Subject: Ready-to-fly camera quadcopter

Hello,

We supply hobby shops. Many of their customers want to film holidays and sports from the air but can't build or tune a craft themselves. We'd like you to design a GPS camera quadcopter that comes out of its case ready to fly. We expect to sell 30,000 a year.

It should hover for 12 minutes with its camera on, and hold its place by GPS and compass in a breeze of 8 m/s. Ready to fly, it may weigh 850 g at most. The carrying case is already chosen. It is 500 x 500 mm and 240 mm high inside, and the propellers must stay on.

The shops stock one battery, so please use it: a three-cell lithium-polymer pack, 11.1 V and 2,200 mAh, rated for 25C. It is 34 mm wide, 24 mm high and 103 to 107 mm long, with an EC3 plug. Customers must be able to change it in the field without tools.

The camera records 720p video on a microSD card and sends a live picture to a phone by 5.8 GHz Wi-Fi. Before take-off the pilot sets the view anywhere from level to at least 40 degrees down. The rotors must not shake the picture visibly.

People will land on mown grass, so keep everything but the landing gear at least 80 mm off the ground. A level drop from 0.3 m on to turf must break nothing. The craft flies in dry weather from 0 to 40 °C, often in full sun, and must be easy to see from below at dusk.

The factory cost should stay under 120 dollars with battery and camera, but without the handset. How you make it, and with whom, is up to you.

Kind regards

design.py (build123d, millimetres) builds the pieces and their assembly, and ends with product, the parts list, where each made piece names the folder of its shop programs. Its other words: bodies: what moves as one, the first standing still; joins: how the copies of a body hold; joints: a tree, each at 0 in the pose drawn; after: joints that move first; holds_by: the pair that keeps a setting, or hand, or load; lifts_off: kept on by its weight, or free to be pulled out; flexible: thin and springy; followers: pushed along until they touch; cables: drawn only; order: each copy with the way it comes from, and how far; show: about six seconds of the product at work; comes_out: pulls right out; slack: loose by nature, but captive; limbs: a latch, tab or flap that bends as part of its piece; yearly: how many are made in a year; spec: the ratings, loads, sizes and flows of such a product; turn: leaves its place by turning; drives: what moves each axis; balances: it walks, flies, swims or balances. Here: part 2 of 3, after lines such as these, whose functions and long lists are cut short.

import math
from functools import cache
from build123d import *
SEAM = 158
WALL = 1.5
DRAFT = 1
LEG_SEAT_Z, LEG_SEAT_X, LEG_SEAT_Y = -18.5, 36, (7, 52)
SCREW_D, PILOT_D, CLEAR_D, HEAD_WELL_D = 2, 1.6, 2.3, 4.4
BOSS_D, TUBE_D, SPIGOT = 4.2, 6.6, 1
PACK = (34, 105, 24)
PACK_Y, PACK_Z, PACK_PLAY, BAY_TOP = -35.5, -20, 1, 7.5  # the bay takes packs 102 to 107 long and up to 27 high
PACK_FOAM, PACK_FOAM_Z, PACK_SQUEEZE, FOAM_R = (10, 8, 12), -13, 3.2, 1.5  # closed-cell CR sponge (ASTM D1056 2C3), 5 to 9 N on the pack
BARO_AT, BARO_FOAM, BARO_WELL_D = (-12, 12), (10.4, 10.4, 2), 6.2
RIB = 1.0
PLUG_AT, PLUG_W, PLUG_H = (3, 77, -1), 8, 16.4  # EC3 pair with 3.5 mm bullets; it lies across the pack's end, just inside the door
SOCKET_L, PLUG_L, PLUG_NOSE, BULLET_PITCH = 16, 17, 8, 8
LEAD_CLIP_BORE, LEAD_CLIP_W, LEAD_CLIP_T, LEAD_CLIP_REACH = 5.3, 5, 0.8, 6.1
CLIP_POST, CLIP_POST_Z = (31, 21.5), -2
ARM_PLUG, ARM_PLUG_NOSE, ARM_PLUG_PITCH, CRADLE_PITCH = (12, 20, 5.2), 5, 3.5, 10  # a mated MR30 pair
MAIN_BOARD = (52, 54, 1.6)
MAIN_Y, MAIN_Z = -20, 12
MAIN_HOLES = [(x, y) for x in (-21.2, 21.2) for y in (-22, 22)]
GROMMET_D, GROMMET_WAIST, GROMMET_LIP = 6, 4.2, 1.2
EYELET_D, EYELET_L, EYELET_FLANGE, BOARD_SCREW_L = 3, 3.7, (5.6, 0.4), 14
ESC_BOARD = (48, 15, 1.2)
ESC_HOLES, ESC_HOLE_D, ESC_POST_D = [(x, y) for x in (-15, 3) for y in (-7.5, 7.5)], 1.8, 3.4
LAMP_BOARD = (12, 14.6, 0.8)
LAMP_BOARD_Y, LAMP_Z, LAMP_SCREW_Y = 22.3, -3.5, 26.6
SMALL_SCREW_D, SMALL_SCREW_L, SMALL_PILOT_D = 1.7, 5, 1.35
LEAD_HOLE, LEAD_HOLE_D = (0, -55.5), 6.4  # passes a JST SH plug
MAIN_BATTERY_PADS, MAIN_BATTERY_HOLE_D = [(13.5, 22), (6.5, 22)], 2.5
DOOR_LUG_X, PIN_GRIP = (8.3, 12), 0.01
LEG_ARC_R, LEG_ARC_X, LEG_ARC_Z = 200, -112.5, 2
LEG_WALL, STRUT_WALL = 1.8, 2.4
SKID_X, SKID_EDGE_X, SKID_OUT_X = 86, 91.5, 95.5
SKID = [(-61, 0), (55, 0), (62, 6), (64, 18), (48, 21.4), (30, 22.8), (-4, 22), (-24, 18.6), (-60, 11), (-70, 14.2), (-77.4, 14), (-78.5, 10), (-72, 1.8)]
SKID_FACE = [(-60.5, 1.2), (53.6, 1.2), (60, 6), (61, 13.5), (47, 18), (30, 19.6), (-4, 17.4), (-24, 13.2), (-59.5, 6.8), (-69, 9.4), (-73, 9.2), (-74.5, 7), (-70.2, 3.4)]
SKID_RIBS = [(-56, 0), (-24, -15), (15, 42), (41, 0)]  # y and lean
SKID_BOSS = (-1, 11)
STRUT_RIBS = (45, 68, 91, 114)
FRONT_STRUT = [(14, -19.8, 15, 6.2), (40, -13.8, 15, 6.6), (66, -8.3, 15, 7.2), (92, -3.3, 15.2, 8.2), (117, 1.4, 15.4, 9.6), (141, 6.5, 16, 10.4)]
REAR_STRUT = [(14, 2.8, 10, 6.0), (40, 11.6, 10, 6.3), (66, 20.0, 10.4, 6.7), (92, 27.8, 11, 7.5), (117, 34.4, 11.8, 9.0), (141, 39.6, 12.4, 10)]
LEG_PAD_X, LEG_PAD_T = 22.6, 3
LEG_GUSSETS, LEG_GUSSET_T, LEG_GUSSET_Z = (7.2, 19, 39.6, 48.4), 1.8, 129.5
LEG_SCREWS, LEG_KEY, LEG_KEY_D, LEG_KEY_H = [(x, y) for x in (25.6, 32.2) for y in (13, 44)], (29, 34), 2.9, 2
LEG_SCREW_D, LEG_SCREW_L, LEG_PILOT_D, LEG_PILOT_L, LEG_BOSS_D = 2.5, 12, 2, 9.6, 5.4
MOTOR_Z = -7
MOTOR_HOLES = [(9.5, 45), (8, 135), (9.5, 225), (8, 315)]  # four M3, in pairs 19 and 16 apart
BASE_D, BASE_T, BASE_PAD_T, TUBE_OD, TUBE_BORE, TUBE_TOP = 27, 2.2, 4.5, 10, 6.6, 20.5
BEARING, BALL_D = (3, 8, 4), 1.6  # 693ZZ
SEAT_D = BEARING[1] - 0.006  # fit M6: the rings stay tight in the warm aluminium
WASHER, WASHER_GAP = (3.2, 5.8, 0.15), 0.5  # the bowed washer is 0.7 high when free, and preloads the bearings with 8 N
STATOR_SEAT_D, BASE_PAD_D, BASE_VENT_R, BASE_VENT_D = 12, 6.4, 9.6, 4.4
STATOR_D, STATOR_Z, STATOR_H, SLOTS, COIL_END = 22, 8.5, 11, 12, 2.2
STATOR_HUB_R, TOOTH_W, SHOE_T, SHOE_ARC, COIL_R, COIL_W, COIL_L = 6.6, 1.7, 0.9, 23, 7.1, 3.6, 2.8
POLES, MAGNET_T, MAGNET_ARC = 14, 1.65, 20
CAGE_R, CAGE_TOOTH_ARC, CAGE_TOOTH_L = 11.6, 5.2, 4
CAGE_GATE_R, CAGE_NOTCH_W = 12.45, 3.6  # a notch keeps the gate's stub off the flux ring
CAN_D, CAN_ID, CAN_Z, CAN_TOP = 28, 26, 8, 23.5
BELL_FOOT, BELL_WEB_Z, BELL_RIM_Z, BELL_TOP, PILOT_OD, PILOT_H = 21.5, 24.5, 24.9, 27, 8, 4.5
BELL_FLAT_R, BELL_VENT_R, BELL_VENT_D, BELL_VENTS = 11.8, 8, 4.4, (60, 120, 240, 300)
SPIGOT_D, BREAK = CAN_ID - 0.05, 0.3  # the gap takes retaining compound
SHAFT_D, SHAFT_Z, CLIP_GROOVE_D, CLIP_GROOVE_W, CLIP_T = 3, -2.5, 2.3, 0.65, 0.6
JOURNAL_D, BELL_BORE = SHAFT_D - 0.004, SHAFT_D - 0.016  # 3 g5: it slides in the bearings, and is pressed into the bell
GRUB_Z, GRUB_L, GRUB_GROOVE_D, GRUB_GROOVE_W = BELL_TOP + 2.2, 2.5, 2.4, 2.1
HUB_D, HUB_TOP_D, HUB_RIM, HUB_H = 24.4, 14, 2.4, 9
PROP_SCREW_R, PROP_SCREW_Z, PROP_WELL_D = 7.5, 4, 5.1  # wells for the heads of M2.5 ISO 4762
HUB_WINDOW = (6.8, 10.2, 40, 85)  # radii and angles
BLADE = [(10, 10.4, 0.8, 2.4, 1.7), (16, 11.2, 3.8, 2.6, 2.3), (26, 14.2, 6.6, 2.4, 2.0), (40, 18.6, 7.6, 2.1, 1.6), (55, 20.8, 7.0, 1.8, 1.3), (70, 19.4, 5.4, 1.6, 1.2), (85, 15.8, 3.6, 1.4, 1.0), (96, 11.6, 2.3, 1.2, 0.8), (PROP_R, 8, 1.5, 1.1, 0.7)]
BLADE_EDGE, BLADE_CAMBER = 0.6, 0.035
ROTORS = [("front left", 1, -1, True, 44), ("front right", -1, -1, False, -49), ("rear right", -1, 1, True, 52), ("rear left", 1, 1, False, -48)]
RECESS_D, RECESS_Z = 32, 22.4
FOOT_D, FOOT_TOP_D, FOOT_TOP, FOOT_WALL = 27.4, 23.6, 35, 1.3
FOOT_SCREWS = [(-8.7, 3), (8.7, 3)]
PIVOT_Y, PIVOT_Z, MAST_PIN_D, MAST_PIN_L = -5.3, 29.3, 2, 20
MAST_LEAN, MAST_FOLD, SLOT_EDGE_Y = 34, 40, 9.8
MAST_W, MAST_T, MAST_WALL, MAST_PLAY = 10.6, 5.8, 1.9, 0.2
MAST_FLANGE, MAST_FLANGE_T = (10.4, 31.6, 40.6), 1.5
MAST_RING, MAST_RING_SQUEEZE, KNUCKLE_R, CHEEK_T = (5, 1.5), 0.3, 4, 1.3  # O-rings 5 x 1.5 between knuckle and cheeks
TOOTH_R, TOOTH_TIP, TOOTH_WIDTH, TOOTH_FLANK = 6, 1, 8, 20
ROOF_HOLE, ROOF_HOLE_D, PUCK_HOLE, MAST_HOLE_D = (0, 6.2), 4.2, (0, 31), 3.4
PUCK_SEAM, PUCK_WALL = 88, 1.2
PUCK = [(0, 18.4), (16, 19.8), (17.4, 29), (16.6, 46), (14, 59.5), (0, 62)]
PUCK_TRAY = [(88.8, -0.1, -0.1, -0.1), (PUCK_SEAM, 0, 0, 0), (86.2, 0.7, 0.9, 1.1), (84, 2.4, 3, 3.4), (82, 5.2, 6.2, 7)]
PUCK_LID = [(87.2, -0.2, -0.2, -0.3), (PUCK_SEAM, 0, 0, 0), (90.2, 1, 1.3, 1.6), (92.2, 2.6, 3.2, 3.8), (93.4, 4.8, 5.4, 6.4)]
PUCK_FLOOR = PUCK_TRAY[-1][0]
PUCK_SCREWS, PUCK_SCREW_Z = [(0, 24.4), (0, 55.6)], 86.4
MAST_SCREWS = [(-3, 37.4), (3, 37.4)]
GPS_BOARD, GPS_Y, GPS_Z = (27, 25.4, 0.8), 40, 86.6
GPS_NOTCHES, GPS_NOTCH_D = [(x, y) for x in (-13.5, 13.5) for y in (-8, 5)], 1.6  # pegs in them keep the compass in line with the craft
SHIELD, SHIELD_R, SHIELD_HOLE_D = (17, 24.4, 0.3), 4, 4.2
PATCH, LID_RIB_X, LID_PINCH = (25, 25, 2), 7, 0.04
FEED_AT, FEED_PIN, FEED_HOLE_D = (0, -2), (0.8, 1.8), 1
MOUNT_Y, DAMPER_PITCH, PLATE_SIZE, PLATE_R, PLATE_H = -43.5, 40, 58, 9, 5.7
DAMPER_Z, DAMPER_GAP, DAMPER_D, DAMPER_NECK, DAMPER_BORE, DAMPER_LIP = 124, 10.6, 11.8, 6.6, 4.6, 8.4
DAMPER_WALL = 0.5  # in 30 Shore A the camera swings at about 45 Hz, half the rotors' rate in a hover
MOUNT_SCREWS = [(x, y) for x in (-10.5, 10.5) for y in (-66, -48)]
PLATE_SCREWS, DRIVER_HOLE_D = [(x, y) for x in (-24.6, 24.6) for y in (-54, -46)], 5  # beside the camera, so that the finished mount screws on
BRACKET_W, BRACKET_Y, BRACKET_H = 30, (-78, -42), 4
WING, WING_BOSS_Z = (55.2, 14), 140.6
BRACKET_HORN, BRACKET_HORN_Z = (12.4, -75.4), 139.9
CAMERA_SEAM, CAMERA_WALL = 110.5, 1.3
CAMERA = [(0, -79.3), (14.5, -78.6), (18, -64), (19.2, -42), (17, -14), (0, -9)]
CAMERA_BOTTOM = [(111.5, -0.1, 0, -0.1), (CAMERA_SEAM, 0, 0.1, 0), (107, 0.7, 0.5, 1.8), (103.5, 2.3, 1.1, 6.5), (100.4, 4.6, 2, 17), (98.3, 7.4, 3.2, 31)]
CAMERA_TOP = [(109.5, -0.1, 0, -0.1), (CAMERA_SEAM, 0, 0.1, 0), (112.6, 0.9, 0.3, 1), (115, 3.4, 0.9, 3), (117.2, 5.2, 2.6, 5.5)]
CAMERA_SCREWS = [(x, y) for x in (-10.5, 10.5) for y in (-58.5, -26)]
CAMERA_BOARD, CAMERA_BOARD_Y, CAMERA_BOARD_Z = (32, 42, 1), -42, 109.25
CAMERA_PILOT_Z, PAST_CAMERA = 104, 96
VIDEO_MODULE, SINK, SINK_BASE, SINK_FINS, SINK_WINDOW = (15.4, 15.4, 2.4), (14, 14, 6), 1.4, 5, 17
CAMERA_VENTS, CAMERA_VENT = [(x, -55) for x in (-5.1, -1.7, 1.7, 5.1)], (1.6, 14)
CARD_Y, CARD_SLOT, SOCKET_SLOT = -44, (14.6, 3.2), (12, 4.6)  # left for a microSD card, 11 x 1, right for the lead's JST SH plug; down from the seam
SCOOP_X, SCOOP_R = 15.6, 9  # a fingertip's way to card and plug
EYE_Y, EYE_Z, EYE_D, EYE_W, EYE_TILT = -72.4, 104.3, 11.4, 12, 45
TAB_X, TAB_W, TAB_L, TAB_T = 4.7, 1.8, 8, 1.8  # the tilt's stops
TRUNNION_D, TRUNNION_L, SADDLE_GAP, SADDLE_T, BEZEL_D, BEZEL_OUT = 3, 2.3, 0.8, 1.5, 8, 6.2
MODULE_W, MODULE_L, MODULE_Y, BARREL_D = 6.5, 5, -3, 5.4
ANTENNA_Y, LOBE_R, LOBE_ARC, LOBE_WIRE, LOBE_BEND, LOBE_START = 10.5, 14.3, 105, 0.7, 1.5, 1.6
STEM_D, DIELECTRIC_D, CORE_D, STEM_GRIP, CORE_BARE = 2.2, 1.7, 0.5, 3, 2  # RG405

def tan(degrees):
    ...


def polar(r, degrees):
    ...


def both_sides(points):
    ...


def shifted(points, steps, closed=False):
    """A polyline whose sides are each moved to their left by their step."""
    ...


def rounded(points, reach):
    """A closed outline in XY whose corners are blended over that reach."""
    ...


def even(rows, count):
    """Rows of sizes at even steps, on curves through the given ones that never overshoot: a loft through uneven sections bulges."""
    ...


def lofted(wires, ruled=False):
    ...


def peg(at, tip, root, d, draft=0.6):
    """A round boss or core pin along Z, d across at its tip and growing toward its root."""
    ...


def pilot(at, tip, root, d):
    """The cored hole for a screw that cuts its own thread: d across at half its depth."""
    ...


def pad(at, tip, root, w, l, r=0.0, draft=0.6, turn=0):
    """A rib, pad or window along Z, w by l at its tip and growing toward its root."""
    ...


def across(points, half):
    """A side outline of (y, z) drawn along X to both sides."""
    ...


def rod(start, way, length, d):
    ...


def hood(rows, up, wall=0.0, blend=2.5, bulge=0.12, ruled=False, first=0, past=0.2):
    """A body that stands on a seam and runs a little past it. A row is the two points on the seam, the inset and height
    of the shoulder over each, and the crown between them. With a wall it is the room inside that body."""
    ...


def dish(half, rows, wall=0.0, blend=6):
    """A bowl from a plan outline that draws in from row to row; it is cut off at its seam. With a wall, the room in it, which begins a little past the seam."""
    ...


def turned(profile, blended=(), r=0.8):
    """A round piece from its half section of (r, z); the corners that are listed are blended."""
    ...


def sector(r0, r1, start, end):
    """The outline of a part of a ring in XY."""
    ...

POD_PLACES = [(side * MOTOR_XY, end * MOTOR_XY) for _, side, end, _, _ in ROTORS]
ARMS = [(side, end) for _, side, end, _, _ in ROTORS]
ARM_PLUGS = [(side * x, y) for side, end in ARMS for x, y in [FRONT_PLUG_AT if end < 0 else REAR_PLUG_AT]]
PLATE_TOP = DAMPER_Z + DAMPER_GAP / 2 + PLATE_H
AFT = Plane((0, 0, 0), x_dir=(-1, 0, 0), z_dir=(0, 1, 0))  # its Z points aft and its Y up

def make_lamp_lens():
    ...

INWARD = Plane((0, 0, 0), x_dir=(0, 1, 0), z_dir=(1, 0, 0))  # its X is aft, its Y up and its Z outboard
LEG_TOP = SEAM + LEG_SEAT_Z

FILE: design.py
def leg_x(z):
    """The struts' inner face is an arc."""
    return LEG_ARC_X + math.sqrt(LEG_ARC_R**2 - (z - LEG_ARC_Z) ** 2)


def inboard():
    """All that lies inboard of the struts' and the skid's inner face."""
    with BuildPart() as space:
        add(rod((LEG_ARC_X, -120, LEG_ARC_Z), (0, 1, 0), 240, 2 * LEG_ARC_R))
        split(bisect_by=Plane.YZ.offset(SKID_X), keep=Keep.BOTTOM)
    return space.part


def struts(wall=0.0):
    """The front strut swells toward its rear edge and the rear one toward its front edge."""
    bodies = []
    for table, (a, ha), (b, hb) in ((FRONT_STRUT, (0.36, 0.8), (0.12, 1)), (REAR_STRUT, (0.14, 1), (0.36, 0.8))):
        rows = [((leg_x(z), y, z), (leg_x(z), y + w, z), ((a * w, ha * d), (b * w, hb * d)), 0.45) for z, y, w, d in table]
        bodies.append(hood(rows, (1, 0, 0), wall, blend=2.2, bulge=0.2, past=0.45))
    return bodies


def skid(wall=0.0):
    edge = shifted(SKID, (SKID_EDGE_X - SKID_X) * tan(2), closed=True)
    rows = [(SKID, SKID_X - wall, wall), (edge, SKID_EDGE_X - 0.4 * wall, wall), (SKID_FACE, SKID_OUT_X - wall, 0.6 * wall)]
    return lofted([INWARD * Pos(Z=x) * rounded(shifted(points, inset, closed=True), 2.4) for points, x, inset in rows], ruled=True)


def leg_holes():
    return [peg(at, LEG_TOP - LEG_PAD_T - 0.2, LEG_TOP + 1, LEG_SCREW_D + 0.3) for at in LEG_SCREWS]


@cache
def make_left_leg():
    under = LEG_TOP - LEG_PAD_T
    webs = [INWARD * pad((y, LEG_GUSSET_Z + 5), LEG_PAD_X, leg_x(LEG_GUSSET_Z) + 12, LEG_GUSSET_T, 10) for y in LEG_GUSSETS]
    with BuildPart() as gussets:
        with BuildSketch(Plane.XZ):
            Polygon((LEG_PAD_X + 0.4, under + 0.2), (leg_x(LEG_GUSSET_Z + 0.4) + 0.3, LEG_GUSSET_Z + 0.4), (leg_x(under) + 0.3, under + 0.2), align=None)
        extrude(amount=LEG_SEAT_Y[1], both=True)
    with BuildPart() as channels:
        add(struts(STRUT_WALL))
        add(webs, mode=Mode.SUBTRACT)
        add(INWARD * pad((0, (SKID[5][1] + LEG_TOP - LEG_PAD_T) / 2), 100, 20, 200, LEG_TOP - LEG_PAD_T - SKID[5][1] - 2), mode=Mode.INTERSECT)
        add([INWARD * pad((20, z), leg_x(z) - 3, leg_x(z) + 14, 100, 1.1) for z in STRUT_RIBS], mode=Mode.SUBTRACT)
    with BuildPart() as pockets:
        add(skid(LEG_WALL))
        add([INWARD * pad((y, 11), SKID_X + 0.4, SKID_OUT_X, 1.1, 44, turn=lean) for y, lean in SKID_RIBS], mode=Mode.SUBTRACT)
        add([INWARD * pad(SKID_BOSS, SKID_OUT_X - LEG_WALL - 1, SKID_OUT_X, 16, 11, 1, 3), INWARD * pad((SKID_BOSS[0] - 13, SKID_BOSS[1]), SKID_X + 4, SKID_OUT_X, 14, 1.1)], mode=Mode.SUBTRACT)
    with BuildPart() as leg:
        add(struts())
        add(inboard(), mode=Mode.SUBTRACT)
        add(skid())
        y0, y1, x1 = FRONT_STRUT[-1][1] - 0.7, REAR_STRUT[-1][1] + REAR_STRUT[-1][2] - 1.4, leg_x(LEG_TOP - LEG_PAD_T) + 0.6
        add(INWARD * pad(((y0 + y1) / 2, LEG_TOP), LEG_PAD_X, x1, y1 - y0, 2 * LEG_PAD_T - 0.1, 1, 0.6))
        split(bisect_by=Plane.XY.offset(LEG_TOP), keep=Keep.BOTTOM)
        add([channels.part, pockets.part], mode=Mode.SUBTRACT)
        add([gussets.part & web for web in webs])
        add(peg(LEG_KEY, LEG_TOP + LEG_KEY_H, LEG_TOP - 1, LEG_KEY_D, 1))
        add(leg_holes(), mode=Mode.SUBTRACT)
    return leg.part


def make_right_leg():
    with BuildPart() as leg:
        add(make_left_leg())
        mirror(about=Plane.YZ, mode=Mode.REPLACE)
    return leg.part


# ================================================================ motor
BELL_HOLES = [(-PROP_SCREW_R, 0), (PROP_SCREW_R, 0)]
BASE_HOLES = [polar(*hole) for hole in MOTOR_HOLES]
SHAFT_TOP = BELL_TOP + PILOT_H
BELL_BOSS_Z = STATOR_Z + STATOR_H + COIL_END + 0.7


def base_details():
    """The base's cast screw pads, and its air holes."""
    return [peg(at, BASE_PAD_T, BASE_T - 0.5, BASE_PAD_D, 3) for at in BASE_HOLES], [peg(polar(BASE_VENT_R, a), -1, BASE_T + 1, BASE_VENT_D, 3) for a in range(0, 360, 90)]


TUBE_ROOT = (STATOR_SEAT_D / 2 + 0.3, BASE_T)


def make_motor_base():
    seat, width, c = SEAT_D / 2, BEARING[2], BREAK
    inside = [(seat + c, TUBE_TOP), (seat, TUBE_TOP - c), (seat, TUBE_TOP - width), (TUBE_BORE / 2, TUBE_TOP - width), (TUBE_BORE / 2, width), (seat, width), (seat, c), (seat + c, 0)]
    pads, holes = base_details()
    with BuildPart() as base:
        add(turned([(BASE_D / 2, 0), (BASE_D / 2, BASE_T), TUBE_ROOT, (STATOR_SEAT_D / 2, STATOR_Z), (TUBE_OD / 2, STATOR_Z), (TUBE_OD / 2, TUBE_TOP - c), (TUBE_OD / 2 - c, TUBE_TOP), *inside], [TUBE_ROOT]))
        add(pads)
        add(holes, mode=Mode.SUBTRACT)
        with Locations(*BASE_HOLES):
            Cylinder(1.5, 2 * BASE_PAD_T + 1, mode=Mode.SUBTRACT)
    return base.part


def bell_details():
    """The cast bosses under the propeller's screws, and the air holes."""
    return [peg(at, BELL_BOSS_Z, BELL_WEB_Z + 0.5, 5, 4) for at in BELL_HOLES], [peg(polar(BELL_VENT_R, a), BELL_WEB_Z - 0.5, BELL_TOP + 1, BELL_VENT_D, 3) for a in BELL_VENTS]


BELL_HOLLOW = [(3.6, BELL_FOOT), (4, BELL_WEB_Z), (11.2, BELL_WEB_Z), (11.6, BELL_FOOT)]
BELL_NOSE_R = 2.3


def make_motor_bell():
    spigot, nose, c = SPIGOT_D / 2, PILOT_OD / 2, BREAK
    outside = [(spigot - c, BELL_FOOT), (spigot, BELL_FOOT + c), (spigot, CAN_TOP), (CAN_D / 2, CAN_TOP), (CAN_D / 2, BELL_RIM_Z), (BELL_FLAT_R, BELL_TOP), (nose, BELL_TOP), (nose, SHAFT_TOP - c), (nose - c, SHAFT_TOP)]
    bosses, holes = bell_details()
    with BuildPart() as bell:
        add(turned([(BELL_BORE / 2, TUBE_TOP), (BELL_NOSE_R, TUBE_TOP), (BELL_NOSE_R, BELL_FOOT), *BELL_HOLLOW, *outside, (BELL_BORE / 2, SHAFT_TOP)], BELL_HOLLOW[1:3]))
        add(bosses)
        add([*holes, rod((0, 0, GRUB_Z), (0, 1, 0), PILOT_OD, 2)], mode=Mode.SUBTRACT)
        with Locations(*((x, y, BELL_WEB_Z) for x, y in BELL_HOLES)):
            Cylinder(1.25, 6, mode=Mode.SUBTRACT)
    return bell.part


def make_flux_ring():
    with BuildPart() as ring:
        with BuildSketch(Plane.XY.offset(CAN_Z)):
            Circle(CAN_D / 2)
            Circle(CAN_ID / 2, mode=Mode.SUBTRACT)
        extrude(amount=CAN_TOP - CAN_Z)
        chamfer(ring.edges().filter_by(GeomType.CIRCLE).group_by(Axis.Z)[-1].sort_by(SortBy.RADIUS)[0], BREAK)
    return ring.part


# diameter, start and end: for the clip (DIN 6799 2.3), and for the grub screw's tip, which keeps the bell from lifting off
SHAFT_GROOVES = [(CLIP_GROOVE_D, -WASHER_GAP - CLIP_T, -WASHER_GAP - CLIP_T + CLIP_GROOVE_W), (GRUB_GROOVE_D, GRUB_Z - GRUB_GROOVE_W / 2, GRUB_Z + GRUB_GROOVE_W / 2)]


def make_motor_shaft():
    r, c = JOURNAL_D / 2, BREAK
    with BuildPart() as shaft:
        add(turned([(0, SHAFT_Z), (r - c, SHAFT_Z), (r, SHAFT_Z + c), (r, SHAFT_TOP - c), (r - c, SHAFT_TOP), (0, SHAFT_TOP)]))
        add([turned([(d / 2, z0), (SHAFT_D, z0), (SHAFT_D, z1), (d / 2, z1)]) for d, z0, z1 in SHAFT_GROOVES], mode=Mode.SUBTRACT)
    return shaft.part


def make_preload_washer():
    """Bowed about Y, as it sits between the clip and the lower bearing's inner ring."""
    bore, d, t = WASHER
    r = (d**2 / 4 + (WASHER_GAP - t) ** 2) / (2 * (WASHER_GAP - t))
    with BuildPart() as washer:
        with BuildSketch(Plane.XZ):
            with Locations((0, WASHER_GAP - t - r)):
                Circle(r + t)
                Circle(r, mode=Mode.SUBTRACT)
        extrude(amount=d, both=True)
        Cylinder(d / 2, 2 * WASHER_GAP + 1, mode=Mode.INTERSECT)
        Hole(bore / 2)
    return washer.part


def make_magnet_cage():
    """It lies against the bell's spigot; the magnets stop on its ring, and its teeth space them."""
    top, outer = STATOR_Z + STATOR_H, CAN_ID / 2 - 0.07
    with BuildPart() as cage:
        with BuildSketch(Plane.XY.offset(top)):
            Circle(outer)
            Circle(CAGE_R, mode=Mode.SUBTRACT)
            with Locations((CAGE_GATE_R, 0)):
                Rectangle(1, CAGE_NOTCH_W, align=(Align.MIN, Align.CENTER), mode=Mode.SUBTRACT)
        extrude(amount=BELL_FOOT - top)
        rows = ((top, 0), (top - CAGE_TOOTH_L, 0.06))
        tooth = lofted([Pos(Z=z) * sector(CAGE_R + less, outer - less, 6 * less - CAGE_TOOTH_ARC / 2, CAGE_TOOTH_ARC / 2 - 6 * less) for z, less in rows], ruled=True)
        with PolarLocations(0, POLES, 180 / POLES):
            add(tooth)
    return cage.part


def make_stator_core():
    r = STATOR_D / 2
    with BuildPart() as core:
        with BuildSketch(Plane.XY.offset(STATOR_Z)):
            Circle(STATOR_HUB_R)
            with PolarLocations(STATOR_HUB_R + 1.7, SLOTS):
                Rectangle(4, TOOTH_W)
            with PolarLocations(0, SLOTS):
                add(Face(sector(r - SHOE_T, r, -SHOE_ARC / 2, SHOE_ARC / 2)))
            Circle(TUBE_OD / 2 + 0.02, mode=Mode.SUBTRACT)
        extrude(amount=STATOR_H)
        chamfer(core.edges().filter_by(GeomType.CIRCLE).group_by(SortBy.RADIUS)[0], 0.2)
    return core.part


def make_stator_winding():
    with BuildPart() as coil:
        with BuildSketch(Plane.YZ.offset(COIL_R)):
            with Locations((0, STATOR_Z + STATOR_H / 2)):
                RectangleRounded(COIL_W, STATOR_H + 2 * COIL_END, 1.5)
                Rectangle(TOOTH_W, STATOR_H, mode=Mode.SUBTRACT)
        extrude(amount=COIL_L)
    with BuildPart() as winding:
        with PolarLocations(0, SLOTS):
            add(coil.part)
        add(turned([(6.7, STATOR_Z - 1.9), (7.6, STATOR_Z - 1.9), (7.6, STATOR_Z - 0.8), (6.7, STATOR_Z - 0.8)]))  # the links between the coils
    return winding.part


def make_magnet():
    with BuildPart() as magnet:
        with BuildSketch(Plane.XY.offset(STATOR_Z)):
            add(Face(sector(CAN_ID / 2 - MAGNET_T, CAN_ID / 2 - 0.02, -MAGNET_ARC / 2, MAGNET_ARC / 2)))
        extrude(amount=STATOR_H)
    return magnet.part


def ball_row(play=0.0):
    bore, outside, width = BEARING
    return Pos(Z=width / 2) * Solid.make_torus((bore + outside) / 4, BALL_D / 2 + play)


def make_bearing_inner():
    bore, _, width = BEARING
    with BuildPart() as ring:
        add(turned([(bore / 2, 0.15), (bore / 2 + 0.15, 0), (2.3, 0), (2.3, width), (bore / 2 + 0.15, width), (bore / 2, width - 0.15)]))
        add(ball_row(0.02), mode=Mode.SUBTRACT)
    return ring.part


def make_bearing_outer():
    """With its shields, and the balls as one ring that runs in the inner ring's groove"""
    _, outside, width = BEARING
    with BuildPart() as ring:
        add(turned([(3.2, 0), (outside / 2 - 0.15, 0), (outside / 2, 0.15), (outside / 2, width - 0.15), (outside / 2 - 0.15, width), (3.2, width), (3.2, width - 0.3), (2.34, width - 0.3), (2.34, 0.3), (3.2, 0.3)]))
        add(ball_row())
    return ring.part


def make_e_clip():
    with BuildPart() as clip:
        with BuildSketch():
            Circle(3)
            Circle(CLIP_GROOVE_D / 2, mode=Mode.SUBTRACT)
            Polygon((0, -0.97), (1, -0.97), (3.2, -1.6), (3.2, 1.6), (1, 0.97), (0, 0.97), align=None, mode=Mode.SUBTRACT)
        extrude(amount=CLIP_T)
    return clip.part


# ================================================================ propeller
def blade_line(row, u):
    """The point of a blade section's mean line at u of the chord from the leading edge, and the thickness there."""
    r, chord, drop, thick, z = row
    full = math.sin(math.pi * u**0.62) ** 0.8 if 0 < u < 1 else 0
    return Vector(r, chord * (u - 0.5), z + drop * (0.5 - u) + BLADE_CAMBER * chord * 4 * u * (1 - u)), BLADE_EDGE + (thick - BLADE_EDGE) * full


def blade():
    stations, wires = (0, 0.06, 0.17, 0.33, 0.55, 0.78, 1), []
    for row in even(BLADE, 16):
        line = [blade_line(row, u) for u in stations]
        back, face = ([p + Vector(0, 0, way * t / 2) for p, t in line] for way in (1, -1))
        curves = [Edge.make_spline(side, parameters=list(stations)) for side in (back, face)]
        wires.append(Wire([curves[0], Edge.make_line(back[-1], face[-1]), curves[1], Edge.make_line(face[0], back[0])]))
    return lofted(wires)


def hub_holes():
    """The hub's four windows, and the wells of its two screws."""
    r0, r1, a, b = HUB_WINDOW
    holes = [lofted([Pos(Z=z) * sector(r0 - more, r1 + more, start - 5 * more, start + b - a + 5 * more) for z, more in ((-1, 0), (HUB_H, 0.18))], ruled=True) for start in (a, 180 - b, 180 + a, 360 - b)]
    return holes + [h for at in BELL_HOLES for h in (peg(at, PROP_SCREW_Z, HUB_H + 1, PROP_WELL_D), peg(at, -1, PROP_SCREW_Z, 2.7))]


def hub_bore():
    return peg((0, 0), HUB_H - 2, -1, PILOT_OD + 0.04)


@cache
def make_propeller_cw():
    with BuildPart() as propeller:
        with BuildSketch(Plane.XZ) as section:
            Polygon((0, 0), (HUB_D / 2, 0), (HUB_D / 2 - 0.1, HUB_RIM), (HUB_D / 2 - 1.3, HUB_RIM + 0.5), (HUB_TOP_D / 2, HUB_H), (0, HUB_H), align=None)
            fillet(section.vertices().group_by(Axis.Y)[-1].sort_by(Axis.X)[-1], 2)
        revolve(axis=Axis.Z)
        one = blade()
        with PolarLocations(0, 2):
            add(one)
        add([*hub_holes(), hub_bore()], mode=Mode.SUBTRACT)
    return propeller.part


def make_propeller_ccw():
    with BuildPart() as propeller:
        add(make_propeller_cw())
        mirror(about=Plane.XZ, mode=Mode.REPLACE)
    return propeller.part


# ================================================================ mast and GPS puck
MAST_WAY = Vector(0, *polar(1, 90 - MAST_LEAN))
MAST_FACE = Vector(0, *polar(1, 180 - MAST_LEAN))
PIVOT = Vector(0, PIVOT_Y, PIVOT_Z)
SLOT_HALF = MAST_W / 2 + MAST_PLAY
CHEEK_X = SLOT_HALF + 0.2
RING_SEAT_X = CHEEK_X - MAST_RING[1] + MAST_RING_SQUEEZE
STOP_Y = PIVOT_Y + (FOOT_TOP - PIVOT_Z) * tan(MAST_LEAN) - MAST_T / 2 / math.cos(math.radians(MAST_LEAN))
SLOT_FLOOR = PIVOT_Z + (SLOT_EDGE_Y - PIVOT_Y) / tan(MAST_LEAN + MAST_FOLD) - MAST_T / 2 / math.sin(math.radians(MAST_LEAN + MAST_FOLD))


def foot_body(wall=0.0):
    with BuildPart() as cone:
        with BuildSketch(Plane.XZ) as section:
            Polygon((0, RECESS_Z - wall), (FOOT_D / 2 - wall * 0.85, RECESS_Z - wall), (FOOT_TOP_D / 2 - wall * 0.85, FOOT_TOP - wall), (0, FOOT_TOP - wall), align=None)
            fillet(section.vertices().group_by(Axis.Y)[-1].sort_by(Axis.X)[-1], 1.8 - wall)
        revolve(axis=Axis.Z)
    return cone.part

def foot_slot():
    """The mast swings in this slot, and lies on its floor when stowed."""
    return pad((0, STOP_Y + 11.8), SLOT_FLOOR, FOOT_TOP + 1, 2 * SLOT_HALF, 24)


def foot_stop():
    """The slot's front edge is undercut to the mast's lean: the stop for the raised mast."""
    return across([(STOP_Y - 2 * tan(MAST_LEAN), FOOT_TOP - 2), (STOP_Y, FOOT_TOP - 2), (STOP_Y, FOOT_TOP)], SLOT_HALF - 0.1)


def make_mast_foot():
    with BuildPart() as room:
        add(foot_body(FOOT_WALL))
        cheeks = [pad((side * (CHEEK_X + CHEEK_T / 2), 0), PIVOT_Z - KNUCKLE_R - 0.4, FOOT_TOP, CHEEK_T, 30) for side in (1, -1)]
        cheeks += [pad((side * (SLOT_HALF + 5), PIVOT_Y), PIVOT_Z - 2.2, FOOT_TOP, 8, 4) for side in (1, -1)]
        add([*cheeks, *(peg(at, RECESS_Z, FOOT_TOP, BOSS_D) for at in FOOT_SCREWS)], mode=Mode.SUBTRACT)
    with BuildPart() as foot:
        add(foot_body())
        add([room.part, foot_slot(), foot_stop()], mode=Mode.SUBTRACT)
        add([pilot(at, RECESS_Z + 8, RECESS_Z - 1, PILOT_D) for at in FOOT_SCREWS], mode=Mode.SUBTRACT)
        add(rod(PIVOT - (15, 0, 0), (1, 0, 0), 30, MAST_PIN_D - PIN_GRIP), mode=Mode.SUBTRACT)
    return foot.part


def stalk(wall=0.0):
    """The mast is a channel, open to the rear, in which the lead lies."""
    rows = [(p - (MAST_W / 2, 0, 0), p + (MAST_W / 2, 0, 0), ((1.1, MAST_T - 0.75), (1.1, MAST_T - 0.75)), 0.5) for s in (wall, 72) for p in [PIVOT + MAST_WAY * s - MAST_FACE * (MAST_T / 2)]]
    return hood(rows, MAST_FACE, wall, blend=2, bulge=0.25, ruled=True, past=0.4 if wall else 0.15)


def ring_seats():
    """A rebate in each side of the knuckle."""
    starts = [(PIVOT + (side * RING_SEAT_X, 0, 0), (side, 0, 0)) for side in (1, -1)]
    return [rod(*start, 3, 2 * KNUCKLE_R + 0.6) - rod(*start, 3, MAST_RING[0]) for start in starts]


def mast_holes():
    return [peg(at, PUCK_FLOOR - MAST_FLANGE_T - 0.1, PUCK_FLOOR + 1, d, 1) for at, d in [(PUCK_HOLE, MAST_HOLE_D), *((at, SMALL_SCREW_D + 0.3) for at in MAST_SCREWS)]]


def make_mast():
    width, y0, y1 = MAST_FLANGE
    with BuildPart() as channel:
        add(stalk(MAST_WALL))
        split(bisect_by=Plane.XY.offset(PUCK_FLOOR - MAST_FLANGE_T), keep=Keep.BOTTOM)
        add(pad((0, PIVOT_Y + KNUCKLE_R + 30.7), PUCK_FLOOR, PIVOT_Z - 5, 20, 60), mode=Mode.INTERSECT)
    with BuildPart() as mast:
        add(stalk())
        split(bisect_by=Plane(PIVOT - MAST_FACE * (MAST_T / 2), z_dir=MAST_FACE), keep=Keep.TOP)
        split(bisect_by=Plane.XY.offset(PUCK_FLOOR), keep=Keep.BOTTOM)
        add([rod(PIVOT - (MAST_W / 2, 0, 0), (1, 0, 0), MAST_W, 2 * KNUCKLE_R), pad((0, (y0 + y1) / 2), PUCK_FLOOR, PUCK_FLOOR - MAST_FLANGE_T, width, y1 - y0, 1.2, 1)])
        tip, root = PIVOT_Z - TOOTH_R, TOOTH_TIP / 2 + (TOOTH_R - 2) * tan(TOOTH_FLANK)
        tooth = across([(PIVOT_Y - TOOTH_TIP / 2, tip), (PIVOT_Y + TOOTH_TIP / 2, tip), (PIVOT_Y + root, PIVOT_Z - 2), (PIVOT_Y - root, PIVOT_Z - 2)], TOOTH_WIDTH / 2)
        add(tooth)
        add([channel.part, *mast_holes(), *ring_seats(), rod(PIVOT - (8, 0, 0), (1, 0, 0), 16, MAST_PIN_D + 0.15)], mode=Mode.SUBTRACT)
    return mast.part


def flat_piece(size, r, holes=(), d=1):
    """A plate or board on z = 0 with rounded corners and round holes."""
    with BuildPart() as plate:
        with BuildSketch():
            RectangleRounded(size[0], size[1], r)
            if holes:
                with Locations(*holes):
                    Circle(d / 2, mode=Mode.SUBTRACT)
        extrude(amount=size[2])
    return plate.part


GPS_POSTS = [(x, GPS_Y + y) for x, y in GPS_NOTCHES]


def tray_holes():
    holes = [h for at in PUCK_SCREWS for h in (peg(at, PUCK_SCREW_Z, PUCK_FLOOR - 1, 3.5), peg(at, PUCK_SEAM + 0.1, PUCK_SCREW_Z, SMALL_SCREW_D + 0.3))]
    holes += [pilot(at, GPS_Z + 0.1, PUCK_FLOOR - 1, SMALL_PILOT_D) for at in MAST_SCREWS]
    return [*holes, peg(PUCK_HOLE, PUCK_FLOOR + PUCK_WALL + 0.1, PUCK_FLOOR - 1, MAST_HOLE_D, 1)]


def make_puck_tray():
    with BuildPart() as room:
        add(dish(PUCK, PUCK_TRAY, PUCK_WALL))
        bosses = [peg(at, PUCK_SEAM, PUCK_FLOOR - 1, 5.5) for at in PUCK_SCREWS] + [peg(at, GPS_Z, PUCK_FLOOR, 3.6) for at in MAST_SCREWS]
        add(bosses + [peg(at, GPS_Z, PUCK_FLOOR, 3.2) for at in GPS_POSTS], mode=Mode.SUBTRACT)
    with BuildPart() as tray:
        add(dish(PUCK, PUCK_TRAY))
        add([room.part, *tray_holes()], mode=Mode.SUBTRACT)
        add([peg(at, GPS_Z + GPS_BOARD[2], GPS_Z - 0.3, GPS_NOTCH_D - 0.1, 1) for at in GPS_POSTS])
    return tray.part


def make_puck_lid():
    top = PUCK_LID[-1][0]
    with BuildPart() as room:
        add(dish(PUCK, PUCK_LID, PUCK_WALL))
        ribs = [pad((x, GPS_Y), GPS_Z + GPS_BOARD[2] + PATCH[2] - LID_PINCH, top, RIB, 18, draft=5) for x in (-LID_RIB_X, LID_RIB_X)]
        add([*ribs, *(peg(at, PUCK_SEAM, top, 3.8) for at in PUCK_SCREWS)], mode=Mode.SUBTRACT)
    with BuildPart() as lid:
        add(dish(PUCK, PUCK_LID))
        add([room.part, *(pilot(at, PUCK_SCREW_Z + 5.6, PUCK_SEAM - 1, SMALL_PILOT_D) for at in PUCK_SCREWS)], mode=Mode.SUBTRACT)
    return lid.part


SHIELD_HOLES = [(x, y - GPS_Y) for x, y in (*MAST_SCREWS, PUCK_HOLE)]


def make_gps_shield():
    return flat_piece(SHIELD, SHIELD_R, SHIELD_HOLES, SHIELD_HOLE_D)


def make_gps_patch():
    with BuildPart() as patch:
        add(flat_piece(PATCH, 3))
        add(rod((*FEED_AT, 0), (0, 0, -1), FEED_PIN[1], FEED_PIN[0]))
    return patch.part


# ================================================================ camera and its mount
DAMPERS = [(x * DAMPER_PITCH / 2, MOUNT_Y + y * DAMPER_PITCH / 2) for x in (-1, 1) for y in (-1, 1)]
UPPER_WEB, LOWER_WEB = DAMPER_Z + DAMPER_GAP / 2, DAMPER_Z - DAMPER_GAP / 2
MOUNT_SCREW_Z = PLATE_TOP - WALL


def bracket_holes():
    holes = [peg(at, PLATE_TOP + WALL + 0.1, PLATE_TOP - 1, d, 1) for at, d in [(LEAD_HOLE, 7), *((at, CLEAR_D) for at in MOUNT_SCREWS)]]
    return holes + [pilot(at, WING_BOSS_Z + 0.1, PLATE_TOP - 1, PILOT_D) for at in PLATE_SCREWS]


def make_mount_bracket():
    y, length, top = sum(BRACKET_Y) / 2, BRACKET_Y[1] - BRACKET_Y[0], PLATE_TOP + BRACKET_H
    with BuildPart() as bracket:
        add(pad((0, y), top, PLATE_TOP, BRACKET_W, length, 2.5, DRAFT))
        add(pad((0, y + 3), PLATE_TOP + WALL, top + 1, BRACKET_W - 2 * WALL, length - 2 * WALL + 6, 1.2, DRAFT), mode=Mode.SUBTRACT)
        add(pad((0, BRACKET_Y[0]), PLATE_TOP + WALL, top + 1, 12, 6, draft=DRAFT), mode=Mode.SUBTRACT)
        add([peg(at, BRACKET_HORN_Z, PLATE_TOP + 0.5, 3.6, DRAFT) for at in both_sides([BRACKET_HORN])])
        add(pad((0, (PLATE_SCREWS[0][1] + PLATE_SCREWS[1][1]) / 2), PLATE_TOP + WALL, PLATE_TOP, *WING, 2.5, DRAFT))
        add([peg(at, WING_BOSS_Z, PLATE_TOP + 0.5, BOSS_D, DRAFT) for at in PLATE_SCREWS])
        add(bracket_holes(), mode=Mode.SUBTRACT)
    return bracket.part


def plate_room(web, way, wall):
    return pad((0, MOUNT_Y), web + way * wall, web + way * (PLATE_H + 1), PLATE_SIZE - 2 * wall, PLATE_SIZE - 2 * wall, PLATE_R - wall, DRAFT)


def plate_tray(web, way):
    """A damper plate before its holes: a web toward the balls, and a rim that stands away from them."""
    with BuildPart() as tray:
        add(pad((0, MOUNT_Y), web, web + way * PLATE_H, PLATE_SIZE - 0.2, PLATE_SIZE - 0.2, PLATE_R - 0.1, DRAFT))
        add(plate_room(web, way, WALL), mode=Mode.SUBTRACT)
    return tray.part


def damper_holes(web, way):
    """Each has a lead-in on the ball's side."""
    return [h for at in DAMPERS for h in (peg(at, web + way * (WALL + 0.1), web - way, DAMPER_NECK, 1), peg(at, web + way * 0.45, web - way, DAMPER_NECK - 0.1, 45))]


def upper_plate_holes():
    """Windows pass the lead's plug, and a driver to the camera's screws."""
    holes = [peg(at, UPPER_WEB + WALL + 0.1, UPPER_WEB - 1, d, 1) for at, d in [(LEAD_HOLE, 9), *((at, DRIVER_HOLE_D) for at in CAMERA_SCREWS[::2])]]
    holes += [pad((0, MOUNT_Y + 15), UPPER_WEB + WALL + 0.1, UPPER_WEB - 1, 27, 14, 3, DRAFT), *damper_holes(UPPER_WEB, 1)]
    return holes + [h for at in PLATE_SCREWS for h in (peg(at, MOUNT_SCREW_Z, UPPER_WEB - 1, HEAD_WELL_D), peg(at, PLATE_TOP + 0.1, MOUNT_SCREW_Z, CLEAR_D))]


def make_upper_plate():
    with BuildPart() as plate:
        add(plate_tray(UPPER_WEB, 1))
        add([peg(at, PLATE_TOP, UPPER_WEB + 0.5, TUBE_D) for at in PLATE_SCREWS])
        add(upper_plate_holes(), mode=Mode.SUBTRACT)
    return plate.part


def sink_window(floor):
    """The video module's heat sink reaches up through this window to the air between the plates."""
    return pad((0, CAMERA_BOARD_Y), floor, LOWER_WEB + 1, SINK_WINDOW, SINK_WINDOW, 2, DRAFT)


def lower_plate_holes():
    holes = [peg(at, LOWER_WEB - WALL - 0.1, LOWER_WEB + 1, d, 1) for at, d in [*((at, DRIVER_HOLE_D) for at in PLATE_SCREWS), *((at, CLEAR_D) for at in CAMERA_SCREWS)]]
    return [*holes, *damper_holes(LOWER_WEB, -1), sink_window(LOWER_WEB - WALL - 0.1)]


def camera_way():
    """Where the camera passes through the lower plate's rim."""
    return pad((0, MOUNT_Y), LOWER_WEB - WALL, LOWER_WEB - PLATE_H - 1, 29, PLATE_SIZE + 4, draft=32)


def make_lower_plate():
    with BuildPart() as plate:
        add(plate_tray(LOWER_WEB, -1))
        add([camera_way(), *lower_plate_holes()], mode=Mode.SUBTRACT)
    return plate.part


def damper_bore(more=0.0):
    bore, end, waist = DAMPER_BORE / 2, DAMPER_GAP / 2 + WALL + 1.3 + more, DAMPER_GAP / 2 - DAMPER_WALL
    with BuildPart() as hollow:
        with BuildSketch(Plane.XZ):
            with BuildLine():
                Polyline((bore + 1.1, waist), (bore, waist + 0.7), (bore, end), (0, end), (0, -end), (bore, -end), (bore, -waist - 0.7), (bore + 1.1, -waist))
                ThreePointArc((bore + 1.1, -waist), (DAMPER_D / 2 - DAMPER_WALL, 0), (bore + 1.1, waist))
            make_face()
        revolve(axis=Axis.Z)
    return hollow.part


def make_damper():
    seat, neck, lip = DAMPER_GAP / 2, DAMPER_NECK / 2, DAMPER_LIP / 2
    end = [(neck + 0.7, seat), (neck, seat), (neck, seat + WALL), (lip, seat + WALL), (lip, seat + WALL + 0.5), (neck, seat + WALL + 1.3), (0, seat + WALL + 1.3)]
    with BuildPart() as damper:
        with BuildSketch(Plane.XZ):
            with BuildLine():
                Polyline(*end, *((r, -z) for r, z in reversed(end)))
                ThreePointArc((neck + 0.7, -seat), (DAMPER_D / 2, 0), (neck + 0.7, seat))
            make_face()
        revolve(axis=Axis.Z)
        add(damper_bore(1), mode=Mode.SUBTRACT)
    return damper.part


SADDLE_X = EYE_W / 2 + SADDLE_GAP + SADDLE_T / 2
STEM_Y = CAMERA_BOARD_Y + CAMERA_BOARD[1] / 2 - STEM_GRIP
CAMERA_BOARD_TOP = CAMERA_BOARD_Z + CAMERA_BOARD[2]


def eye_window():
    return pad((0, EYE_Y - 3), CAMERA_SEAM + 1, PAST_CAMERA, EYE_W + 0.5, 14.6)


def camera_shell(rows, wall=0.0):
    """One half of the case, with a finger scoop in each side; with a wall, the room in it."""
    way = math.copysign(1, rows[-1][0] - CAMERA_SEAM)
    with BuildPart() as case:
        add(dish(CAMERA, rows, wall))
        add([peg(at, CAMERA_SEAM - 2 * way, CAMERA_SEAM + 14 * way, 2 * (SCOOP_R + wall), DRAFT) for at in both_sides([(SCOOP_X + SCOOP_R, CARD_Y)])], mode=Mode.SUBTRACT)
    return case.part


def side_slots():
    return [pad((side * (SCOOP_X + 1), CARD_Y), CAMERA_SEAM - depth, CAMERA_SEAM + 1, 8, width, draft=DRAFT) for side, (width, depth) in ((1, CARD_SLOT), (-1, SOCKET_SLOT))]


def camera_vents():
    return [pad(at, CAMERA_BOTTOM[-1][0] + CAMERA_WALL + 1.2, PAST_CAMERA, *CAMERA_VENT, 0.7, 2) for at in CAMERA_VENTS]


def stem_seat():
    return rod((0, STEM_Y, CAMERA_SEAM), (0, 1, 0), 20, STEM_D)


def make_camera_bottom():
    with BuildPart() as room:
        add(camera_shell(CAMERA_BOTTOM, CAMERA_WALL))
        saddles = [pad((side * SADDLE_X, EYE_Y - 1.5), EYE_Z + 3.5, PAST_CAMERA, SADDLE_T - 0.06, 12) for side in (1, -1)]
        saddles += [pad((side * TAB_X, EYE_Y + TAB_L - 0.8), EYE_Z - TAB_T / 2, PAST_CAMERA, 1.2, 2.4) for side in (1, -1)]
        add([*saddles, *(peg(at, CAMERA_BOARD_Z, PAST_CAMERA, BOSS_D) for at in CAMERA_SCREWS)], mode=Mode.SUBTRACT)
    with BuildPart() as bottom:
        add(camera_shell(CAMERA_BOTTOM))
        add([room.part, eye_window(), *side_slots(), *camera_vents(), stem_seat()], mode=Mode.SUBTRACT)
        reach = 2 * SADDLE_X + SADDLE_T + 0.4
        add([rod((-reach / 2, EYE_Y, EYE_Z), (1, 0, 0), reach, TRUNNION_D + 0.15), pad((0, EYE_Y), EYE_Z, CAMERA_SEAM, reach, TRUNNION_D + 0.15, draft=1)], mode=Mode.SUBTRACT)
        add([pilot(at, CAMERA_PILOT_Z, CAMERA_SEAM, PILOT_D) for at in CAMERA_SCREWS], mode=Mode.SUBTRACT)
    return bottom.part


def camera_top_holes():
    top = CAMERA_TOP[-1][0]
    return [sink_window(top - CAMERA_WALL - 0.1), *(peg(at, CAMERA_BOARD_TOP - 0.1, top + 1, CLEAR_D - 0.1) for at in CAMERA_SCREWS)]


def make_camera_top():
    top = CAMERA_TOP[-1][0]
    with BuildPart() as room:
        add(camera_shell(CAMERA_TOP, CAMERA_WALL))
        add([peg(at, CAMERA_SEAM, top, BOSS_D + 0.2) for at in CAMERA_SCREWS], mode=Mode.SUBTRACT)
    with BuildPart() as case:
        add(camera_shell(CAMERA_TOP))
        add([room.part, stem_seat()], mode=Mode.SUBTRACT)
        add([peg(at, CAMERA_BOARD_TOP, CAMERA_SEAM + 0.5, BOSS_D + 0.1) for at in CAMERA_SCREWS])
        add(camera_top_holes(), mode=Mode.SUBTRACT)
        # two fingers close the saddles over the trunnions
        add([pad((side * SADDLE_X, EYE_Y), EYE_Z + TRUNNION_D / 2 + 0.08, top - 0.6, SADDLE_T - 0.1, TRUNNION_D - 0.1) for side in (1, -1)])
        reach = Vector(0, TAB_L, TAB_T / 2).rotate(Axis.X, EYE_TILT)
        add([pad((side * TAB_X, EYE_Y + reach.Y), EYE_Z + reach.Z, top - 0.6, 1.2, 2.4) for side in (1, -1)])
    return case.part


def module_pocket():
    return AFT * pad((0, 0), MODULE_Y, EYE_D / 2, MODULE_W + 0.05, MODULE_W + 0.05)


def make_lens_head():
    """About its tilt axis, looking along -Y."""
    half = EYE_W / 2
    with BuildPart() as head:
        add(rod((-half, 0, 0), (1, 0, 0), EYE_W, EYE_D))
        for way in (1, -1):  # the drum's ends are drafted from the parting through the axis
            for side in (1, -1):
                split(bisect_by=Plane((side * half, 0, 0), z_dir=(side, way * tan(DRAFT), 0)), keep=Keep.BOTTOM)
        split(bisect_by=Plane((0, MODULE_Y + MODULE_L + 1, 0), z_dir=(0, 1, 0)), keep=Keep.BOTTOM)
        add([rod((-half - TRUNNION_L, 0, 0), (1, 0, 0), EYE_W + 2 * TRUNNION_L, TRUNNION_D), AFT * peg((0, 0), -BEZEL_OUT, -2, BEZEL_D, 3)])
        add([AFT * pad((side * TAB_X, 0), TAB_L, 2, TAB_W, TAB_T) for side in (1, -1)])
        add([module_pocket(), AFT * peg((0, 0), MODULE_Y, -BEZEL_OUT - 1, BARREL_D + 0.1, 2)], mode=Mode.SUBTRACT)
    return head.part


def make_lens_module():
    with BuildPart() as module:
        with Locations((0, MODULE_Y + MODULE_L / 2, 0)):
            Box(MODULE_W, MODULE_L, MODULE_W)
        add(AFT * turned([(0, MODULE_Y), (BARREL_D / 2, MODULE_Y), (BARREL_D / 2, 0.3 - BEZEL_OUT), (1.9, 0.3 - BEZEL_OUT), (1.3, 1 - BEZEL_OUT), (0, 0.7 - BEZEL_OUT)]))
    return module.part


def o_ring(bore, cord):
    with BuildPart() as ring:
        Torus((bore + cord) / 2, cord / 2)
    return ring.part


LOBE_CORNER = math.degrees(math.asin(LOBE_BEND / (LOBE_R - LOBE_BEND)))
LOBE_LEG = math.sqrt((LOBE_R - LOBE_BEND) ** 2 - LOBE_BEND**2)
LOBE_PLACES = [Pos(0, ANTENNA_Y, 0) * Rot(Y=turn) * Plane((0, 0, 0), x_dir=(0, 0, -1), z_dir=(1, -1, 0)).location for turn in (0, 120, 240)]


def make_antenna_lobe():
    """Out along X from the shield, round the arc, and back to the core: 50 of wire, and with its two joints one wavelength at 5.8 GHz."""
    back = Vector(*polar(1, LOBE_ARC))
    with BuildPart() as lobe:
        with BuildLine() as path:
            out = Line((LOBE_START, 0), (LOBE_LEG, 0))
            bend = JernArc(out @ 1, out % 1, LOBE_BEND, 90 + LOBE_CORNER)
            arc = JernArc(bend @ 1, bend % 1, LOBE_R, LOBE_ARC - 2 * LOBE_CORNER)
            bend = JernArc(arc @ 1, arc % 1, LOBE_BEND, 90 + LOBE_CORNER)
            Line(bend @ 1, back * LOBE_START)
        with BuildSketch(Plane.YZ.offset(LOBE_START)):
            Circle(LOBE_WIRE / 2)
        sweep(path=path.wire())
    return lobe.part


ALONG_STEM = AFT.location
CAP_GAP = 0.35  # bare dielectric between the shield's end and the core's cap
SHIELD_END = ANTENNA_Y + LOBE_WIRE / 2


def make_antenna_stem():
    """The shield of the semi-rigid coaxial lead; the solder collar at its end takes the first leg of each lobe."""
    r, bore = STEM_D / 2, DIELECTRIC_D / 2
    with BuildPart() as stem:
        add(ALONG_STEM * turned([(bore, STEM_Y), (r, STEM_Y), (r, SHIELD_END - 3), (LOBE_START, SHIELD_END - 2), (LOBE_START, SHIELD_END), (bore, SHIELD_END)]))
    return stem.part


def make_antenna_dielectric():
    r, bore = DIELECTRIC_D / 2, CORE_D / 2
    with BuildPart() as sleeve:
        add(ALONG_STEM * turned([(bore, STEM_Y - 0.4), (r, STEM_Y - 0.4), (r, SHIELD_END + CAP_GAP), (bore, SHIELD_END + CAP_GAP)]))
    return sleeve.part


def make_antenna_core():
    """Its bare end lies on the board's pad; the solder cap at the other takes the second leg of each lobe."""
    r, start, cap = CORE_D / 2, STEM_Y - 0.4 - CORE_BARE, SHIELD_END + CAP_GAP
    with BuildPart() as core:
        add(ALONG_STEM * turned([(0, start), (r, start), (r, cap), (1.2, cap), (1.2, cap + 0.3), (0.6, cap + 1), (0, cap + 1.1)]))
    return core.part


def make_video_module():
    return flat_piece(VIDEO_MODULE, 0.5)


def make_heat_sink():
    w, l, h = SINK
    pitch = (w - 1) / (SINK_FINS - 1)
    with BuildPart() as sink:
        with BuildSketch(Plane.XZ):
            Rectangle(w, SINK_BASE, align=(Align.CENTER, Align.MIN))
            with GridLocations(pitch, 0, SINK_FINS, 1):
                Rectangle(1, h, align=(Align.CENTER, Align.MIN))
        extrude(amount=l / 2, both=True)
    return sink.part


# ================================================================ boards, battery and small parts
CAMERA_HOLES = [(x, y - CAMERA_BOARD_Y) for x, y in CAMERA_SCREWS]
LAMP_HOLE = (0, LAMP_SCREW_Y - LAMP_BOARD_Y)


def make_flight_board():
    with BuildPart() as board:
        add(flat_piece(MAIN_BOARD, 3, MAIN_HOLES, GROMMET_WAIST))
        with Locations(*MAIN_BATTERY_PADS):
            Hole(MAIN_BATTERY_HOLE_D / 2)
    return board.part


def make_speed_controller():
    return flat_piece(ESC_BOARD, 1.5, ESC_HOLES, ESC_HOLE_D)


def make_lamp_board():
    return flat_piece(LAMP_BOARD, 1.5, [LAMP_HOLE], SMALL_SCREW_D + 0.2)


def make_gps_board():
    with BuildPart() as board:
        add(flat_piece(GPS_BOARD, 2, GPS_NOTCHES, GPS_NOTCH_D))
        with Locations(FEED_AT):
            Hole(FEED_HOLE_D / 2)
    return board.part


def make_camera_board():
    with BuildPart() as board:
        add(flat_piece(CAMERA_BOARD, 4, CAMERA_HOLES, 2.2))
        with BuildSketch():  # the antenna's stem lies in this slot
            with Locations((0, CAMERA_BOARD[1] / 2)):
                RectangleRounded(STEM_D + 0.1, 2 * (STEM_GRIP + 0.45), 0.5)
        extrude(amount=CAMERA_BOARD[2], mode=Mode.SUBTRACT)
    return board.part


def make_barometer_foam():
    return flat_piece(BARO_FOAM, FOAM_R)


def make_barometer_collar():
    return flat_piece(BARO_FOAM, FOAM_R, [(0, 0)], BARO_WELL_D)


def make_battery_pad():
    return flat_piece(PACK_FOAM, FOAM_R)


def grommet_for(t, hole, bore, d, lip):
    return turned([(bore / 2, -lip), (d / 2, -lip), (d / 2, 0), (hole / 2, 0), (hole / 2, t), (d / 2, t), (d / 2, t + lip), (bore / 2, t + lip)])


def make_grommet():
    return grommet_for(MAIN_BOARD[2], GROMMET_WAIST, EYELET_D, GROMMET_D, GROMMET_LIP)


def make_eyelet():
    """The screw clamps it to its post; its flange presses the grommet by 0.3."""
    bore, r, (flange, t) = SCREW_D / 2 + 0.1, EYELET_D / 2, EYELET_FLANGE
    return turned([(bore, 0), (r, 0), (r, EYELET_L), (flange / 2, EYELET_L), (flange / 2, EYELET_L + t), (bore, EYELET_L + t)])


def make_lead_clip():
    """It takes the pull on the supply leads to a post of the shell."""
    r = LEAD_CLIP_BORE / 2 + LEAD_CLIP_T
    with BuildPart() as clip:
        with BuildSketch(Plane.XZ):
            with Locations((-LEAD_CLIP_W / 2, 0)):
                Rectangle(LEAD_CLIP_W / 2 + LEAD_CLIP_REACH, 2 * LEAD_CLIP_T, align=Align.MIN)
            with Locations((LEAD_CLIP_REACH, r)):
                Circle(r)
                Circle(LEAD_CLIP_BORE / 2, mode=Mode.SUBTRACT)
        extrude(amount=LEAD_CLIP_W / 2, both=True)
        Hole(SCREW_D / 2 + 0.1)
    return clip.part


def make_lead_sleeve():
    return grommet_for(WALL, ROOF_HOLE_D, 3, 5.6, 0.8)


def make_battery():
    with BuildPart() as pack:
        Box(*PACK, align=(Align.CENTER, Align.MIN, Align.MIN))
        fillet(pack.edges(), 2)
    return pack.part


def make_battery_socket():
    """About its mouth, which looks along +Y."""
    with BuildPart() as socket:
        add(AFT * pad((0, 0), 0, -SOCKET_L, PLUG_W, PLUG_H, 2.5, 0))
        add(AFT * pad((0, 0), -PLUG_NOSE, 1, PLUG_W - 1.9, PLUG_H - 1.9, 1.6, 0), mode=Mode.SUBTRACT)
        add([rod((0, -PLUG_NOSE - 1, z), (0, 1, 0), PLUG_NOSE, 3.5) for z in (-BULLET_PITCH / 2, BULLET_PITCH / 2)])
    return socket.part


def make_battery_plug():
    with BuildPart() as plug:
        add([AFT * pad((0, 0), 0, PLUG_L, PLUG_W, PLUG_H, 2.5, 0), AFT * pad((0, 0), 0, 0.2 - PLUG_NOSE, PLUG_W - 2, PLUG_H - 2, 1.6, 0)])
        add([rod((0, -PLUG_NOSE, z), (0, 1, 0), PLUG_NOSE, 3.5) for z in (-BULLET_PITCH / 2, BULLET_PITCH / 2)], mode=Mode.SUBTRACT)
    return plug.part


def make_arm_socket():
    """The flight board's half of an arm's connector, about its mouth, which looks along +Y. One chamfered corner keys it."""
    w, l, h = ARM_PLUG
    with BuildPart() as socket:
        add(AFT * pad((0, 0), 0, -l / 2, w, h, 1, 0))
        add(arm_plug_nose(0.05), mode=Mode.SUBTRACT)
    return socket.part


def arm_plug_nose(play=0.0):
    w, h = ARM_PLUG[0] / 2 - 0.8 + play, ARM_PLUG[2] / 2 - 0.8 + play
    with BuildPart() as nose:
        with BuildSketch(AFT):
            Polygon((-w, -h), (w, -h), (w, h - 1.2), (w - 1.2, h), (-w, h), align=None)
        extrude(amount=-ARM_PLUG_NOSE - play)
    return nose.part


def make_arm_plug():
    w, l, h = ARM_PLUG
    with BuildPart() as plug:
        add([AFT * pad((0, 0), 0, l / 2, w, h, 1, 0), arm_plug_nose()])
    return plug.part


def make_balance_plug():
    with BuildPart() as plug:
        Box(4, 7.8, 12.3)
        with Locations(*((0, -3, 2.5 * k - 3.75) for k in range(4))):
            Box(1.2, 3, 1.2, mode=Mode.SUBTRACT)
    return plug.part


def pan_screw(d, length, head_d, head_h, tip_d, tip_l):
    with BuildPart() as screw:
        add(turned([(0, -length), (tip_d / 2, -length), (d / 2, tip_l - length), (d / 2, 0), (head_d / 2, 0), (head_d / 2, 0.5 * head_h), (0.43 * head_d, 0.82 * head_h), (0.3 * head_d, head_h), (0, head_h)]))
        with Locations((0, 0, head_h)):
            Box(0.55 * head_d, 0.13 * head_d, 1.2 * head_h, mode=Mode.SUBTRACT)
            Box(0.13 * head_d, 0.55 * head_d, 1.2 * head_h, mode=Mode.SUBTRACT)
    return screw.part


def tapping_screw(d, length):
    return pan_screw(d, length, 1.9 * d, 0.83 * d, 0.2 * d, 0.8 * d)


def make_propeller_screw():
    with BuildPart() as screw:
        add(turned([(0, -8), (0.95, -8), (1.25, -7.7), (1.25, 0), (2.25, 0), (2.25, 2.25), (2.05, 2.5), (0, 2.5)]))
        with BuildSketch(Plane.XY.offset(2.5)):
            RegularPolygon(1, 6, major_radius=False)
        extrude(amount=-1.3, mode=Mode.SUBTRACT)
    return screw.part


def make_grub_screw():
    with BuildPart() as screw:
        add(turned([(0, -GRUB_L), (0.75, -GRUB_L), (1, 0.25 - GRUB_L), (1, 0), (0, 0)]))
        with BuildSketch():
            RegularPolygon(0.45, 6, major_radius=False)
        extrude(amount=-0.8, mode=Mode.SUBTRACT)
    return screw.part


def dowel(d, length):
    c = 0.1 * d
    return turned([(0, 0), (d / 2 - c, 0), (d / 2, c), (d / 2, length - c), (d / 2 - c, length), (0, length)])


# ================================================================ assembly
ON_SEAM = Pos(0, 0, SEAM)
UPWARD = Rot(X=180)  # a screw that is driven from below
MOTORS = [Pos(x, y, SEAM + MOTOR_Z) for x, y in POD_PLACES]
BELLS = [motor * Rot(Z=rotor[4]) for motor, rotor in zip(MOTORS, ROTORS)]
BEARING_Z = (0, TUBE_TOP - BEARING[2])
MAIN_PLACE = Pos(0, MAIN_Y, SEAM + MAIN_Z)
EYE = Pos(0, EYE_Y, EYE_Z)
PACK_FOAM_PLACE = Pos(0, PACK_Y + PACK_SQUEEZE, SEAM + PACK_FOAM_Z) * Rot(X=90)
LEAD_CLIP = Pos(*CLIP_POST, CLIP_POST_Z) * Rot(Z=180)
BALANCE_AT = (-PACK[0] / 2 - 2, 34, -2)
PACK_PLUG = Pos(PLUG_AT) * Rot(Z=90)
ARM_PLUG_PLACES = [Pos(*at, SEAM) * Rot(Z=180 * (end < 0)) for at, (_, end) in zip(ARM_PLUGS, ARMS)]

if __name__ == "__main__":
    lens, lamp_board, controller, damper, grommet = make_lamp_lens(), make_lamp_board(), make_speed_controller(), make_damper(), make_grommet()
